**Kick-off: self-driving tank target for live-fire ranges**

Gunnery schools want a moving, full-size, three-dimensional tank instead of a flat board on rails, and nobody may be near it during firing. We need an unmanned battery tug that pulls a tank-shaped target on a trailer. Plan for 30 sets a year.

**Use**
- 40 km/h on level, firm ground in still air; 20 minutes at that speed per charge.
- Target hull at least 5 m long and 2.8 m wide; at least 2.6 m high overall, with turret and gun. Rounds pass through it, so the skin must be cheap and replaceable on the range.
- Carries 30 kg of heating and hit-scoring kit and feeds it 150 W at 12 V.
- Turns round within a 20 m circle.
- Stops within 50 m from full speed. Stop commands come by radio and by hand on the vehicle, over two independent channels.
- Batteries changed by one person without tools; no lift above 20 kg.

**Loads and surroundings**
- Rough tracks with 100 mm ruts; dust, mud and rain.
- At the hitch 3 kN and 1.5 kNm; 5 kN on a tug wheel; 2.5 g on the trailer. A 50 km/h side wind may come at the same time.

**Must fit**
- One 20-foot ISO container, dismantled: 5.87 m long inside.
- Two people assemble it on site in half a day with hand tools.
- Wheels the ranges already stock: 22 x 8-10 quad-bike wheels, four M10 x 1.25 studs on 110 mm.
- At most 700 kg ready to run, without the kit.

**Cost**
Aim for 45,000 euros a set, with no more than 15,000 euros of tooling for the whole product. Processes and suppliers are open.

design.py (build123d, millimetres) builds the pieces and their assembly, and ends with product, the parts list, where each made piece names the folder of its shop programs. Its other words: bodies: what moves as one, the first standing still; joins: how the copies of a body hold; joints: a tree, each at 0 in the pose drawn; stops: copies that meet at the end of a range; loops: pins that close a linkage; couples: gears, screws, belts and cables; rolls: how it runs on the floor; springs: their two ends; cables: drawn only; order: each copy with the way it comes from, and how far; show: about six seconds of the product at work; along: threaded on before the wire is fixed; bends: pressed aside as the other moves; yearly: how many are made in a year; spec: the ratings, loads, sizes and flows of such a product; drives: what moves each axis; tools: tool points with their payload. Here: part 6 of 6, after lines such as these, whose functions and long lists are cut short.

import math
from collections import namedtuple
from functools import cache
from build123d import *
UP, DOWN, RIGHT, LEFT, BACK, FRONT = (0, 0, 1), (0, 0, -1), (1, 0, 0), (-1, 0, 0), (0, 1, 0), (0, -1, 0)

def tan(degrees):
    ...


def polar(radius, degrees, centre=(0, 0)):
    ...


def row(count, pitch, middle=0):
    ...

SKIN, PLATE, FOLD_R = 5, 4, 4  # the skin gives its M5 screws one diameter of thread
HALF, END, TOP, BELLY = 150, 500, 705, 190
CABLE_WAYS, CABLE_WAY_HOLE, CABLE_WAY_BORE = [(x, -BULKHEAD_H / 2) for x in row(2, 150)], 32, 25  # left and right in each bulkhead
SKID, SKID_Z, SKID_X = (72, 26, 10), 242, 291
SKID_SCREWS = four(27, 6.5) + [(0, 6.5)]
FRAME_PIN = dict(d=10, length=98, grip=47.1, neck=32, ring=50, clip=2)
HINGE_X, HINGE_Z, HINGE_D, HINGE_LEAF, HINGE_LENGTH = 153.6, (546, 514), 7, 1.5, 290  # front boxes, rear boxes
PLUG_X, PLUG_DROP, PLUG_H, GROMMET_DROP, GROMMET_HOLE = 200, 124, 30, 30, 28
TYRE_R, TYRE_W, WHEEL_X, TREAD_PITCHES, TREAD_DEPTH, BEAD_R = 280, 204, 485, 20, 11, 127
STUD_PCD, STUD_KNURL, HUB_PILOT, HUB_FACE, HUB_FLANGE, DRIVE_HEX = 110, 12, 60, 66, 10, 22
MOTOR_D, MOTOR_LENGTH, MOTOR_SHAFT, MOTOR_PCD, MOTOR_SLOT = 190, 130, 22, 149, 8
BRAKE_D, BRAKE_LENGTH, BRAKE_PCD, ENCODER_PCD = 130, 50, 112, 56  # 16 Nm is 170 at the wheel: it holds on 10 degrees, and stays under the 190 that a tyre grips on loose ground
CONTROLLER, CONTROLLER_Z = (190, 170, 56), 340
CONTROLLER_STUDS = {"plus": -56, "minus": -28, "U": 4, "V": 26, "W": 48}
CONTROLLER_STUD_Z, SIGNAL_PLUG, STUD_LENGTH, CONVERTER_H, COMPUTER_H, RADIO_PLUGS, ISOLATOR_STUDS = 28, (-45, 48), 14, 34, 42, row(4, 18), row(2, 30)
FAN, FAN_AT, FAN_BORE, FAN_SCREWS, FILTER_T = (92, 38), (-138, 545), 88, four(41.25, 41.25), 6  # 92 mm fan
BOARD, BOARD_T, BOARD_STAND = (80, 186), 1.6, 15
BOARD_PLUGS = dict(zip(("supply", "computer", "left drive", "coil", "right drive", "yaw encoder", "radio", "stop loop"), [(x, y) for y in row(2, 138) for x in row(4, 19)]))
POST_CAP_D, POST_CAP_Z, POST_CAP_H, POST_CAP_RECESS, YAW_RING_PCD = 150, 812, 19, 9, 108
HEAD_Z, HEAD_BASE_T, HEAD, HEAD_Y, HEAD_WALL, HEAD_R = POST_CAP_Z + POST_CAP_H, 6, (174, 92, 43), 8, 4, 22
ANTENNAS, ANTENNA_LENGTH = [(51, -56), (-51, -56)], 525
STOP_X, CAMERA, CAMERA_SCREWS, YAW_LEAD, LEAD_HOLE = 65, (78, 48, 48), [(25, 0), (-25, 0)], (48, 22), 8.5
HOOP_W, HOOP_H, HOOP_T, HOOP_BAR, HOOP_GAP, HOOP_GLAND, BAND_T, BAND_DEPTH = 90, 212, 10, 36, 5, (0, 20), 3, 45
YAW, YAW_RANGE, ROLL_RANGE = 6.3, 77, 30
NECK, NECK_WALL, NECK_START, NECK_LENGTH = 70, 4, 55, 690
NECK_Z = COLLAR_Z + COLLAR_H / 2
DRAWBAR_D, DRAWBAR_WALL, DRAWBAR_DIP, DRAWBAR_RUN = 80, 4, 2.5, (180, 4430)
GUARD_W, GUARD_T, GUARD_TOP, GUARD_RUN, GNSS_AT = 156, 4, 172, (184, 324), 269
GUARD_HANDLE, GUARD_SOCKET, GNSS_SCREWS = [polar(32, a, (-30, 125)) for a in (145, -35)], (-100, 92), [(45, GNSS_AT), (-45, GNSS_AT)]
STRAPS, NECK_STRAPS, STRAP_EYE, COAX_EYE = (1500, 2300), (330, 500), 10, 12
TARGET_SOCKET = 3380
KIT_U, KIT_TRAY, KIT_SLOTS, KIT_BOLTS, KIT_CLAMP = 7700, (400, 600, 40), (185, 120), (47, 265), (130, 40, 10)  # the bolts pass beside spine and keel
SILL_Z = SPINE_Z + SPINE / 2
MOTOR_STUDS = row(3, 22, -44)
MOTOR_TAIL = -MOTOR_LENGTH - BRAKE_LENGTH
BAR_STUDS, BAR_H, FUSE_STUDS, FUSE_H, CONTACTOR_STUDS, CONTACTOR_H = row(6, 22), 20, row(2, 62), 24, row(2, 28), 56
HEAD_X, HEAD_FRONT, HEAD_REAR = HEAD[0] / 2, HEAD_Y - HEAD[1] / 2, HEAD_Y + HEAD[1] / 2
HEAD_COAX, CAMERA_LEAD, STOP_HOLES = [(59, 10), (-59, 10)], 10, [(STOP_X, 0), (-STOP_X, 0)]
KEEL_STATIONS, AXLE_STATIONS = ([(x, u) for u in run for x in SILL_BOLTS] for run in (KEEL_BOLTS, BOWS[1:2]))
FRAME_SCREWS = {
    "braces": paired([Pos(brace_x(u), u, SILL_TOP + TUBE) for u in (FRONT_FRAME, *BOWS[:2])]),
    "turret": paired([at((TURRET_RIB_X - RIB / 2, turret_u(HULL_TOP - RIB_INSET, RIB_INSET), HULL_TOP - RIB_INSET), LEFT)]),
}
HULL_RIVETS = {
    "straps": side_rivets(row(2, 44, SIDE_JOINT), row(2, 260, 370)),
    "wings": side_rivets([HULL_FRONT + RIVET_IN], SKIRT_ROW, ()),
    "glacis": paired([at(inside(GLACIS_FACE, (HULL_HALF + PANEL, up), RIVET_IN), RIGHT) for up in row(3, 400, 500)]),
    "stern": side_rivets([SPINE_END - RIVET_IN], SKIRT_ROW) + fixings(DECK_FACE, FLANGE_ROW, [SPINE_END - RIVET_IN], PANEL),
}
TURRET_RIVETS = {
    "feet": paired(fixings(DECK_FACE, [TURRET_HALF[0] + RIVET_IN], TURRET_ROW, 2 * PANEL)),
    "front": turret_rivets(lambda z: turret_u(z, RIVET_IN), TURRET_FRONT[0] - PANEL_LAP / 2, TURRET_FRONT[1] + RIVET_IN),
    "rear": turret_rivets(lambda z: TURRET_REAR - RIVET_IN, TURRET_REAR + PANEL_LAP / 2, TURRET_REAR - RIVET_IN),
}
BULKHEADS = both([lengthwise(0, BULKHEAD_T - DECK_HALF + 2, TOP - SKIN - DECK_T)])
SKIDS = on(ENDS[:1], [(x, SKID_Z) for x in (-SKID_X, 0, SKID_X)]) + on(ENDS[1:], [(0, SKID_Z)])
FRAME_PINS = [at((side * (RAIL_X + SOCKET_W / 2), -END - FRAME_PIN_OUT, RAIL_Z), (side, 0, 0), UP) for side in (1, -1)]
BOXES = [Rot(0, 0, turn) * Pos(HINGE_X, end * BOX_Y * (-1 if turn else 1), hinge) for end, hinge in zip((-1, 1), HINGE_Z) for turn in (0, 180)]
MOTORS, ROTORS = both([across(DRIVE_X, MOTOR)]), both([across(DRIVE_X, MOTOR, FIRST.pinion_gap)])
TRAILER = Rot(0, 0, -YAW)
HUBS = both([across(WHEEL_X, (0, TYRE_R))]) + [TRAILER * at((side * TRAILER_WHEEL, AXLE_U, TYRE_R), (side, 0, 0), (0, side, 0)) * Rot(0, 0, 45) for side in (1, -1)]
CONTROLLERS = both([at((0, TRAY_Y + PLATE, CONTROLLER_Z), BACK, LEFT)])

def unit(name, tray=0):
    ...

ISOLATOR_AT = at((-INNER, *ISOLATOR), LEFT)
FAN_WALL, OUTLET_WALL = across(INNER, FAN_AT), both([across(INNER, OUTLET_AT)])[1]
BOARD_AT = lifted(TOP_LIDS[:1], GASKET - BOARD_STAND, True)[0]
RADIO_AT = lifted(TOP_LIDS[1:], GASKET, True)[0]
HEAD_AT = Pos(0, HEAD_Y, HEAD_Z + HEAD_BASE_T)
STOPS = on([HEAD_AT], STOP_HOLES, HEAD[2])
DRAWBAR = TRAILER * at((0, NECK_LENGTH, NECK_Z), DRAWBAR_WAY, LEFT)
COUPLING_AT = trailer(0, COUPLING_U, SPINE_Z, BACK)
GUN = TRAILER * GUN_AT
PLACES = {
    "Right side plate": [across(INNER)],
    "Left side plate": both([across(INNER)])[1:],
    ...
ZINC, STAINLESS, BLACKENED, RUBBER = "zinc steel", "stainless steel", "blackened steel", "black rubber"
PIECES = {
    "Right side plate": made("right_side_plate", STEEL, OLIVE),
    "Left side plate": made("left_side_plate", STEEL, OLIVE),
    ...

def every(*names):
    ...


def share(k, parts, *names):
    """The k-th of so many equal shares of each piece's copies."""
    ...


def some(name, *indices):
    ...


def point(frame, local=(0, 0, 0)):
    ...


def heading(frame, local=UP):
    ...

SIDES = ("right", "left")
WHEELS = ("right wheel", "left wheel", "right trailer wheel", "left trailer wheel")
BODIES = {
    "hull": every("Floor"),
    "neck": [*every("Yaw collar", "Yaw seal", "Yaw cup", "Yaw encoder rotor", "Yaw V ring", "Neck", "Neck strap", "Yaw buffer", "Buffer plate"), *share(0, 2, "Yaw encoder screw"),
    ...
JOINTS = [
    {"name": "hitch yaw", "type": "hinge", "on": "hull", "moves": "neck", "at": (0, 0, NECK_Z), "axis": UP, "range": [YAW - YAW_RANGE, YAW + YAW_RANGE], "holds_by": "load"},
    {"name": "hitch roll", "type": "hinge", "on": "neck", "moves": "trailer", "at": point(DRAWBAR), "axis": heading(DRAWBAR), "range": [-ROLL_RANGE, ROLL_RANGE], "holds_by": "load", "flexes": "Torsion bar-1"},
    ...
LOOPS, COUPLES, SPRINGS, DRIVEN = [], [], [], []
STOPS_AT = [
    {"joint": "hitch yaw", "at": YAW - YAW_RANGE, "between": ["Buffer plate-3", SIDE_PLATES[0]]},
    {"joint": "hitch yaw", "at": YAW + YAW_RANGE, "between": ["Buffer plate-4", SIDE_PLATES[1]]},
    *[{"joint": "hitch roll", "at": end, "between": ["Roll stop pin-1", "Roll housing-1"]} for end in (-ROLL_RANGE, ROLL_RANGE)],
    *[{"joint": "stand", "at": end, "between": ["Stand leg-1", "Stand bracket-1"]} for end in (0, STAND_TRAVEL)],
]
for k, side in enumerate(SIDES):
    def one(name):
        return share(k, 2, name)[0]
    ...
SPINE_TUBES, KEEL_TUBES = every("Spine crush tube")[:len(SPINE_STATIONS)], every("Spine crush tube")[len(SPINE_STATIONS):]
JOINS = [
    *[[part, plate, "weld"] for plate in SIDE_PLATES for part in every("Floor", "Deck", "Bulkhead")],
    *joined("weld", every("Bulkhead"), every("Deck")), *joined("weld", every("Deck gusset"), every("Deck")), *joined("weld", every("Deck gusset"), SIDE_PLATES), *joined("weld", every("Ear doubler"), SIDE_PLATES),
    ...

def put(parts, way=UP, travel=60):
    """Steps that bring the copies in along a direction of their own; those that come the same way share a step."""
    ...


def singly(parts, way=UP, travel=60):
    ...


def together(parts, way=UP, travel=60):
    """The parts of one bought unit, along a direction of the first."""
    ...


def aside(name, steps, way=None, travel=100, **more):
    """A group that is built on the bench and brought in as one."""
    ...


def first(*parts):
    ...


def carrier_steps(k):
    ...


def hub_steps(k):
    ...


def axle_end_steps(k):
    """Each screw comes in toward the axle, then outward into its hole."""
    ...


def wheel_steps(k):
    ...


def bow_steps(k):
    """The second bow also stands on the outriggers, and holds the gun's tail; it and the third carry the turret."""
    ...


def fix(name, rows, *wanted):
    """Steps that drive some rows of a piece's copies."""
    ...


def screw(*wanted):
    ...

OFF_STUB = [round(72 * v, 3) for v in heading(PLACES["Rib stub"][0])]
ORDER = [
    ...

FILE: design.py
    *aside("trailer", [
        *first("Trailer spine-1"), *put(["Coupling plate-2"], DOWN), *put(SPINE_TUBES, DOWN, 100),
        *aside("axle frame", [
            *first("Trailer axle-1"), *put("Axle end"), *put("Outrigger"), *put("Outrigger crush tube"), *put("Axle brace", BACK), *put("Brace post", UP, 250), *put("Keel", FRONT), *put("Axle strut", BACK), *put(KEEL_TUBES, DOWN, 100),
            *[step for k in (2, 3) for step in [
                *aside(f"{WHEELS[k]} carrier", carrier_steps(k) + put(some("Trailer stub axle", k - 2), DOWN, 120), heading(HUBS[k])), *axle_end_steps(k), *hub_steps(k), *wheel_steps(k),
            ]],
        ], DOWN, 150), *put("Keel bolt", UP, 190), *put(every("Keel nut")[:len(KEEL_STATIONS)]),
        *put("Kit tray"), *put("Kit clamp"), *put("Kit bolt", UP, 210), *put("Kit nut"),
        *together(every("Stand bracket", "Stand leg")), *put("Stand bolt", UP, 110), *put("Stand nut"), *put("Stand screw"),
        *aside("coupling", first("Coupling plate-1") + put("Coupling sleeve", DOWN), heading(COUPLING_AT, DOWN)), *put("Coupling bolt"), *put("Coupling nut"),
    ], heading(DRAWBAR), 1100),
    *together(share(0, 2, "Coupling pin", "Coupling pin ring"), UP, 130), *together(share(1, 2, "Coupling pin", "Coupling pin ring"), UP, 130), *put("Coupling pin clip", RIGHT),

    # the target's skeleton
    *aside("front frame of the target", first("Front sill-1") + put(every("Front stud", "Corner stud")) + put("Waist rail", BACK) + put("Rib stub") + put(share(0, 5, "Sill crush tube"), UP, 80), UP),
    *[step for k in range(4) for step in aside(f"bow {k + 1}", bow_steps(k), UP)],
    *put("Sill bolt", UP, 170), *put("Axle bolt", UP, 250), *put(every("Sill nut") + every("Keel nut")[len(KEEL_STATIONS):]), *put("Outrigger bolt", UP, 120), *put("Outrigger nut"),
    *singly(every("Plan brace"), DOWN, 3300), *fix("Frame screw", FRAME_SCREWS, "braces"), *singly(every("Skirt rail"), RIGHT), *screw("rails"),
    *[{"put": share(k, 2, "Deck rib"), "path": [OFF_STUB, [40 * v for v in heading(TRAILER, way)], [0, 0, 100], [5800 * v for v in heading(TRAILER, FRONT)]]} for k, way in enumerate((LEFT, RIGHT))], *screw("ribs"),
    *aside("turret ribs", [
        *first("Yoke post-1"), *put("Yoke bar", RIGHT), *put(["Yoke post-2"], BACK), *put(some("Cross crush tube", 4, 5), UP, 40), *put("Turret rib"), *screw("yoke"),
    ], UP, 1000), *screw("turret ribs"), *fix("Frame screw", FRAME_SCREWS, "turret"), *singly(every("Turret rail"), RIGHT), *screw("turret rails"),
    *aside("gun", first("Gun barrel-1") + put("Barrel crush tube", UP, 180), heading(GUN), 1900), *put("Gun rod", UP, 260), *put("Gun nut"),
    # its skin
    *put("Deck strip", FRONT, 3500), *put("Rear deck panel"), *singly(every("Right side panel", "Right rear panel"), RIGHT, 300), *singly(every("Left side panel", "Left rear panel"), LEFT, 300), *screw("skirts"),
    *put("Seam strap", RIGHT), *put("Bow panel", UP, 800), *put(every("Right bow wing", "Left bow wing"), FRONT), *screw("sill", "seams", "corners"),
    *put("Glacis panel", FRONT, 1000), *screw("waist", "glacis", "shoulders", "deck"), *put("Stern panel", BACK), *screw("stern"), *fix("Hull rivet", HULL_RIVETS, *HULL_RIVETS),
    *put("Turret roof"), *singly(every("Right turret side", "Left turret side"), UP, 950), *screw("cheeks", "roof"),
    {"put": every("Turret front"), "from": heading(GUN), "travel": 2200}, *put("Turret rear", BACK), *screw("turret front", "turret rear"), *fix("Turret rivet", TURRET_RIVETS, *TURRET_RIVETS),
    *put("Fume extractor", UP, 1320), *put("Muzzle cap", UP, 100),
]


# ================================================================ wiring
RED, DARK, PHASE, GREY = "#c0281e plastic", "black rubber", "#e07818 plastic", "#77797c plastic"
BEND = 3.3  # diameters
LOOP_PITCH, LOOP_Z = 8, 300
WAY_LANE, WAY_RUN = 6.8, 250


def port(frame, local, way=UP):
    """Where a lead leaves a terminal, and which way."""
    return Vector(point(frame, local)), Vector(heading(frame, way))


def stretch(d, corners, body="hull"):
    """The points and directions of a run that is bent round its corners."""
    points = [Vector(corner) for corner in corners]
    ways = [(b - a).normalized() for a, b in zip(points, points[1:])]
    stations = [(points[0], ways[0])]
    for corner, a, b in zip(points[1:], ways, ways[1:]):
        reach = BEND * d * tan(a.get_angle(b) / 2)
        stations += [(corner - a * reach, a), (corner + b * reach, b)] * (reach > 0.5)
    return [[body, [round(v, 2) for v in spot], [round(v, 4) for v in way]] for spot, way in [*stations, (points[-1], ways[-1])]]


def cable(d, finish, start, end, *corners):
    first, last = (spot + way * (BEND * d + 2) for spot, way in (start, end))
    return {"d": d, "finish": finish, "through": stretch(d, [start[0], first, *corners, last, end[0]])}


def pack(k, lane):
    return port(PLACES["Battery plug"][k], (0, lane, PLUG_H))


def wall(k, lane):
    """Out of a battery box through its grommet."""
    return [point(BOXES[k], (x - HINGE_X, lane, -GROMMET_DROP)) for x in (PLUG_X, HALF - 32)]


def pack_lead(k, lane, finish, end, *corners):
    start, way = pack(k, lane)
    return {"d": 8, "finish": finish, "through": stretch(8, [start, *wall(k, lane), *corners, end[0] + end[1] * 28, end[0]])}


def overhead(side, lane):
    """From front to back through a grommet in each bulkhead, on the left (0) or right (1): four lanes round its middle."""
    x, _, z = point(BULKHEADS[0], (*polar(WAY_LANE, 90 * lane, CABLE_WAYS[side]), 0))
    return [(x, y, z) for y in row(2, WAY_RUN)]


def stud(name, k, way=UP):
    studs, height = {"fuse": (FUSE_STUDS, FUSE_H), "contactor": (CONTACTOR_STUDS, CONTACTOR_H)}.get(name, (BAR_STUDS, BAR_H))
    return port(unit(name), (0, studs[k], height + STUD_LENGTH), way)


def power(k, name):
    return port(CONTROLLERS[k], (-CONTROLLER_STUDS[name], CONTROLLER[1] / 2 + 10, CONTROLLER_STUD_Z), BACK)


def signal(k, way):
    return port(CONTROLLERS[k], (SIGNAL_PLUG[0] + 10 * way, CONTROLLER[1] / 2 + 8, SIGNAL_PLUG[1]), BACK)


def phase(k, j):
    return port(MOTORS[k], (-MOTOR_D / 2 - 18, 0, MOTOR_STUDS[j]), LEFT)


def brake(k, lane):
    return port(MOTORS[k], (-BRAKE_D / 2, 0, MOTOR_TAIL + 20 + 8 * lane), LEFT)


def contactor(y, z):
    """The coil's plug, and under it the auxiliary make contact."""
    return port(unit("contactor"), (-26, y, z), LEFT)


def auxiliary_fuse(y):
    return port(unit("fuse"), (17, y, 15), RIGHT)


def encoder(k):
    return port(MOTORS[k], (-22, 0, MOTOR_TAIL - 9), LEFT)


def plug(name):
    return port(BOARD_AT, (*BOARD_PLUGS[name], BOARD_T + 6))


def converter(x, y):
    return port(unit("plus", 1), (x, y, CONVERTER_H))


def computer(x, y):
    return port(unit("fuse", 1), (x, y, COMPUTER_H))


def radio(k):
    return port(RADIO_AT, (RADIO_PLUGS[k], BOARD[1] / 2 + 8, 18), BACK)


def isolator(k):
    return port(ISOLATOR_AT, (ISOLATOR_STUDS[k], 0, -50), DOWN)


def post(k):
    """Up through the kingpin: one lane in the middle, and six round it."""
    x, y = polar(7.5 * (k > 0), 60 * k)
    return (x, y, TOP - 40), (x, y, HEAD_Z + 22)


def slack(lane, *run):
    """A service loop that hangs in the middle of the tub: either top lid can be raised 250 mm with its leads plugged in."""
    return [(LOOP_PITCH * lane, y, LOOP_Z) for y in run]


def stop(k, way):
    return port(STOPS[k], (10 * way[0], 10 * way[1], -26), way)


def whip(k):
    x, z = HEAD_COAX[k]
    return port(HEAD_AT, (x, ANTENNAS[k][1] - HEAD_Y, z), BACK)


def lanyard(side):
    pin, skid = FRAME_PINS[side], SKIDS[2 - 2 * side]
    ring = Vector(point(PLACES["Frame pin ring"][side], (0, 0, FRAME_PIN["ring"] + 2)))
    screw = Vector(point(skid, (SKID_SCREWS[3 - side][0], SKID_SCREWS[3][1], SKID[2] + 3)))
    return {"d": 2, "finish": STAINLESS, "through": stretch(2, [ring, (ring + screw) / 2 + Vector(0, -8, -4), screw])}


def towed(x, y, z):
    return point(DRAWBAR, (x, y, z))


def over_neck(d, x):
    return stretch(d, [point(TRAILER, (x, u, NECK_Z + NECK / 2 + STRAP_EYE)) for u in (NECK_STRAPS[0] - 15, NECK_STRAPS[1] + 15)], "neck")


HEAD_FLOOR = HEAD_Z + HEAD_BASE_T
TOWING_LOOM = {"d": 8, "finish": DARK, "through": [
    *stretch(8, [converter(10, 0)[0], converter(10, 0)[0] + Vector(0, 0, 30), (-22, 0, 607), (1, 10, 641), *post(0)[:1], (0, 0, HEAD_FLOOR + HOOP_GLAND[1]), (0, 90, HEAD_FLOOR + HOOP_GLAND[1])]),
    ["neck", point(TRAILER, (25, 200, 950)), heading(TRAILER, BACK)],
    *over_neck(8, 0),
    ["neck", point(TRAILER, (95, 630, 885)), heading(TRAILER, BACK)],
    *stretch(8, [towed(*GUARD_SOCKET, GUARD_RUN[0] - 50), towed(*GUARD_SOCKET, GUARD_RUN[0] - 40)], "trailer"),
]}
GNSS_COAX = {"d": 5, "finish": DARK, "through": [
    *cable(5, DARK, computer(-25, -25), (Vector(HEAD_COAX[0][0], HEAD_REAR + 8, HEAD_FLOOR + HEAD_COAX[0][1]), Vector(FRONT)), (64, -132, 602), (42, -9, 632), *post(1), (48, 2, 842))["through"],
    ["neck", point(TRAILER, (55, 190, 985)), heading(TRAILER, BACK)],
    *over_neck(5, COAX_EYE),
    ["neck", point(TRAILER, (100, 650, 925)), heading(TRAILER, BACK)],
    *stretch(5, [towed(-115, GUARD_TOP + 6, GUARD_RUN[0] - 20), towed(-115, GUARD_TOP + 6, GNSS_AT), towed(-80, GUARD_TOP + 6, GNSS_AT)], "trailer"),
]}

# Rails
#   51.2 V, 300 A: four packs in parallel (16 mm2, 125 A fuse each) > bus bars > isolator > 300 A fuse > contactor (50 mm2) > both motor controllers (35 mm2);
#     the resistor across the contactor precharges them
#   51.2 V, 1.2 A: 15 A auxiliary fuse > the contactor's auxiliary make contact > both brakes > the controllers' low-side brake outputs
#   12 V, 25 A: converter, fed through the auxiliary fuse > its fused outlets > cooling fan (2 A, runs while the isolator is on), control board (3 A),
#     navigation computer with the camera (2 A), and the target's socket (16 A, the outlet that the computer's logic output switches)
#   5 V, 1 A: regulator on the control board > its processor, the CAN bus and the yaw encoder
# Drivers and inputs
#   each motor: its controller (275 A peak), three phase leads of 25 mm2; its brake (48 V, 0.6 A): the controller's brake output; its encoder: the controller
#   contactor coil: two stop relays in series on the control board, which reads the contactor's mirror contact back;
#     with it open the motors lose their torque and the brakes their supply, whatever the turning motors feed into the controllers
#   each stop relay's coil: a channel of its own through one of the radio's two stop contacts and one break contact of each stop button
#   yaw encoder: control board; controllers, radio and computer: CAN from the control board; camera: computer, and on to the radio by Ethernet
#   whip antennas: coax from the radio; GNSS antenna: coax of its own from the computer, through the kingpin and over the neck
#   target power: the towing loom from the converter through the kingpin and the gland; loom and coax have a loop at each hitch joint
CABLES = [
    pack_lead(0, 4.2, RED, stud("plus", 0), (67, -231, 609), *overhead(1, 2), (-3, 181, 615), (-82, 229, 569)),
    pack_lead(0, -4.2, DARK, stud("minus", 0), (99, -319, 554), *overhead(1, 1), (28, 183, 625), (-58, 244, 556)),
    pack_lead(1, -4.2, RED, stud("plus", 1), (-100, -230, 596), *overhead(0, 2), (-104, 224, 565)),
    pack_lead(1, 4.2, DARK, stud("minus", 1), (-104, -309, 554), *overhead(0, 1), (-81, 246, 592)),
    pack_lead(2, -4.2, RED, stud("plus", 3), (-14, 334, 514), (-79, 321, 520)),
    pack_lead(2, 4.2, DARK, stud("minus", 4), (19, 352, 486), (-49, 351, 510)),
    {"d": 8, "finish": RED, "through": stretch(8, [pack(3, -4.2)[0], wall(3, -4.2)[0], stud("plus", 4)[0] + Vector(0, 3, 0)])},
    pack_lead(3, 4.2, DARK, stud("minus", 5), (-139, 355, 574), (-77, 381, 539)),
    cable(13, RED, stud("plus", 2), isolator(0), (-66, 219, 566), (-50, 184, 571)),
    cable(13, RED, isolator(1), stud("fuse", 0), (-51, 201, 555), (-51, 226, 552)),
    cable(13, RED, stud("fuse", 1), stud("contactor", 1), (-37, 303, 563)),
    cable(11, RED, stud("contactor", 0), power(0, "plus"), (-13, 312, 555), (-42, 419, 505)),
    cable(11, RED, stud("contactor", 0, FRONT), power(1, "plus"), (32, 215, 586), *reversed(overhead(1, 3)), (53, -283, 543)),
    cable(11, DARK, stud("minus", 3), power(0, "minus"), (-61, 368, 520)),
    cable(11, DARK, stud("minus", 2), power(1, "minus"), (-66, 244, 574), *reversed(overhead(0, 0)), (-30, -295, 564)),
    cable(10, PHASE, power(0, "U"), phase(0, 0), (9, 378, 477), (16, 256, 480), (8, 165, 428)),
    cable(10, PHASE, power(0, "V"), phase(0, 1), (26, 352, 469), (26, 212, 459), (26, 168, 385)),
    cable(10, PHASE, power(0, "W"), phase(0, 2), (48, 376, 468), (46, 208, 458), (48, 168, 372)),
    cable(10, PHASE, power(1, "U"), phase(1, 0), (-10, -323, 470), (-11, -214, 458), (-9, -168, 410)),
    cable(10, PHASE, power(1, "V"), phase(1, 1), (-24, -411, 471), (-27, -211, 457), (-26, -168, 405)),
    cable(10, PHASE, power(1, "W"), phase(1, 2), (-51, -335, 469), (-52, -209, 459), (-48, -168, 373)),
    cable(5, DARK, signal(0, 1), brake(0, 0), (73, 432, 453), (39, 334, 430), (-6, 261, 418), (-67, 217, 363)),
    cable(5, GREY, signal(0, 0), encoder(0), (60, 457, 467), (60, 331, 441), (-92, 267, 415), (-119, 268, 380)),
    cable(5, DARK, signal(1, 1), brake(1, 0), (-56, -432, 483), (-65, -402, 481), (-64, -293, 444), (57, -232, 383)),
    cable(5, GREY, signal(1, 0), encoder(1), (-62, -426, 467), (-60, -331, 441), (92, -267, 415), (119, -268, 380)),
    cable(4, RED, auxiliary_fuse(-15), contactor(-18, 14), (40, 290, 480), (35, 205, 470)),
    cable(4, RED, contactor(18, 14), brake(0, 1), (-70, 205, 430)),
    cable(4, RED, contactor(0, 14), brake(1, 1), (45, 60, 420), (60, -190, 370)),
    cable(5, RED, auxiliary_fuse(0), converter(10, -50), (48, 225, 580), *reversed(overhead(1, 0)), (106, -261, 514)),
    cable(5, DARK, stud("minus", 0, FRONT), converter(-10, -50), (-81, 214, 517), *reversed(overhead(0, 3)), (37, -223, 546)),
    cable(6, DARK, converter(-10, 45), computer(-25, 25), (104, -365, 511)),
    cable(4, DARK, converter(-10, 0), port(FAN_WALL, (-FAN[0] / 2, 0, -FAN[1] / 2), LEFT), (127, -315, FAN_AT[1])),
    cable(6, DARK, plug("supply"), converter(10, 45), (35, -202, 488), *slack(3.5, -80, -130), (141, -240, 503)),
    cable(5, GREY, plug("computer"), computer(25, 25), (49, -132, 412), *slack(0.5, -80, -130), (53, -239, 504)),
    cable(5, GREY, plug("left drive"), signal(1, -1), (-20, -194, 445), *slack(-1.5, -80, -130), (2, -164, 463), (-55, -431, 493)),
    cable(4, GREY, plug("coil"), contactor(0, 30), (-37, -248, 487), *slack(-3.5, -60, 0), (-26, 66, 360)),
    cable(5, GREY, plug("right drive"), signal(0, -1), (24, -115, 476), *slack(2.5, -50, 0), (24, 189, 488), (76, 424, 472)),
    cable(5, GREY, plug("radio"), radio(1), (-13, -182, 570), *slack(-0.5, -30, 30), (-4, 66, 445)),
    cable(6, GREY, computer(0, 0), radio(2), (43, -224, 517), (18, 0, 424), *slack(1.5, 50, 100), (9, 131, 557)),
    cable(5, DARK, radio(3), whip(0), (59, 89, 513), *slack(3.5, 110, 60), (24, -5, 567), *post(5), (59, -20, 847)),
    cable(5, DARK, radio(0), whip(1), (5, 138, 655), *slack(-2.5, 110, 60), (-2, 6, 582), *post(4), (-62, -13, 847)),
    cable(4, GREY, plug("stop loop"), stop(1, RIGHT), (-25, -161, 534), *slack(-2.5, -60, -15), *post(3)),
    cable(4, GREY, stop(1, BACK), stop(0, BACK), (-26, 33, 852), (12, 33, 850)),
    cable(4, GREY, plug("yaw encoder"), (Vector(*YAW_LEAD, POST_CAP_Z + POST_CAP_RECESS), Vector(UP)), (15, -94, 453), *slack(1.5, -60, -15), *post(6), (33, 2, 856), (*YAW_LEAD, HEAD_FLOOR + 20)),
    cable(4, GREY, computer(25, -25), port(HEAD_AT, (0, 0, HEAD[2]), DOWN), (3, -186, 570), (-16, 2, 652), *post(2), (-59, 19, 834), (-31, -13, 866)),
    TOWING_LOOM, GNSS_COAX,
    {"d": 8, "finish": DARK, "through": stretch(8, [towed(*GUARD_SOCKET, GUARD_RUN[0] + 14), towed(*GUARD_SOCKET, GUARD_RUN[0] + 40), *[towed(-DRAWBAR_D / 2 - STRAP_EYE, 0, z) for z in (500, TARGET_SOCKET)]], "trailer")},
    lanyard(0), lanyard(1),
]


def driving(turn, yaw):
    steer = {side: round(turn - hand * yaw * WHEEL_X / TYRE_R, 1) for side, hand in zip(SIDES, (1, -1))}
    return {"hitch yaw": yaw, "right lower arm": 0, "left lower arm": 0, **{f"{side} {part}": angle for side, angle in steer.items() for part in ("output", "wheel")}}


product = {
    "name": "Robotic target tug with trailer and tank target",
    "yearly": 30,
    "pieces": PIECES,
    "bodies": BODIES,
    "joins": JOINS,
    "joints": JOINTS,
    "stops": STOPS_AT,
    "loops": LOOPS,
    "couples": COUPLES,
    "springs": SPRINGS,
    "drives": DRIVEN,
    "tools": [{"on": "Kit tray-1", "at": point(TRAILER, (0, KIT_U, SILL_Z + PLATE)), "payload_kg": 30}],
    "bends": [[latch, every("Box lid")[k // 2]] for k, latch in enumerate(every("Lid latch"))],
    "rolls": {"along": FRONT, "wheels": [[wheel, tyre] for wheel, tyre in zip(WHEELS, every("Tyre"))], "driven_by": "right wheel"},  # both of the tug's wheels drive, and steer by their difference
    "cables": CABLES,
    "order": ORDER,
    "show": [
        {"move": driving(240, YAW), "seconds": 1.5},
        {"move": driving(480, 24), "seconds": 1.5},
        {"move": driving(760, -10), "seconds": 2},
        {"move": driving(960, 0), "seconds": 1.5},
    ],
    "spec": {
        "grams": 558000, "volts": 51.2, "watts": 11000,
        "mates": [[hub, f"PCD {STUD_PCD}"] for hub in every("Wheel hub")],
        "loads": [{"on": "Drawbar-1", "newtons": 3000, "way": heading(DRAWBAR)}, {"on": "Wheel hub-1", "newtons": 5000, "way": UP}, *[{"joint": f"{side} output", "newton_metres": 250} for side in SIDES]],
    },
}
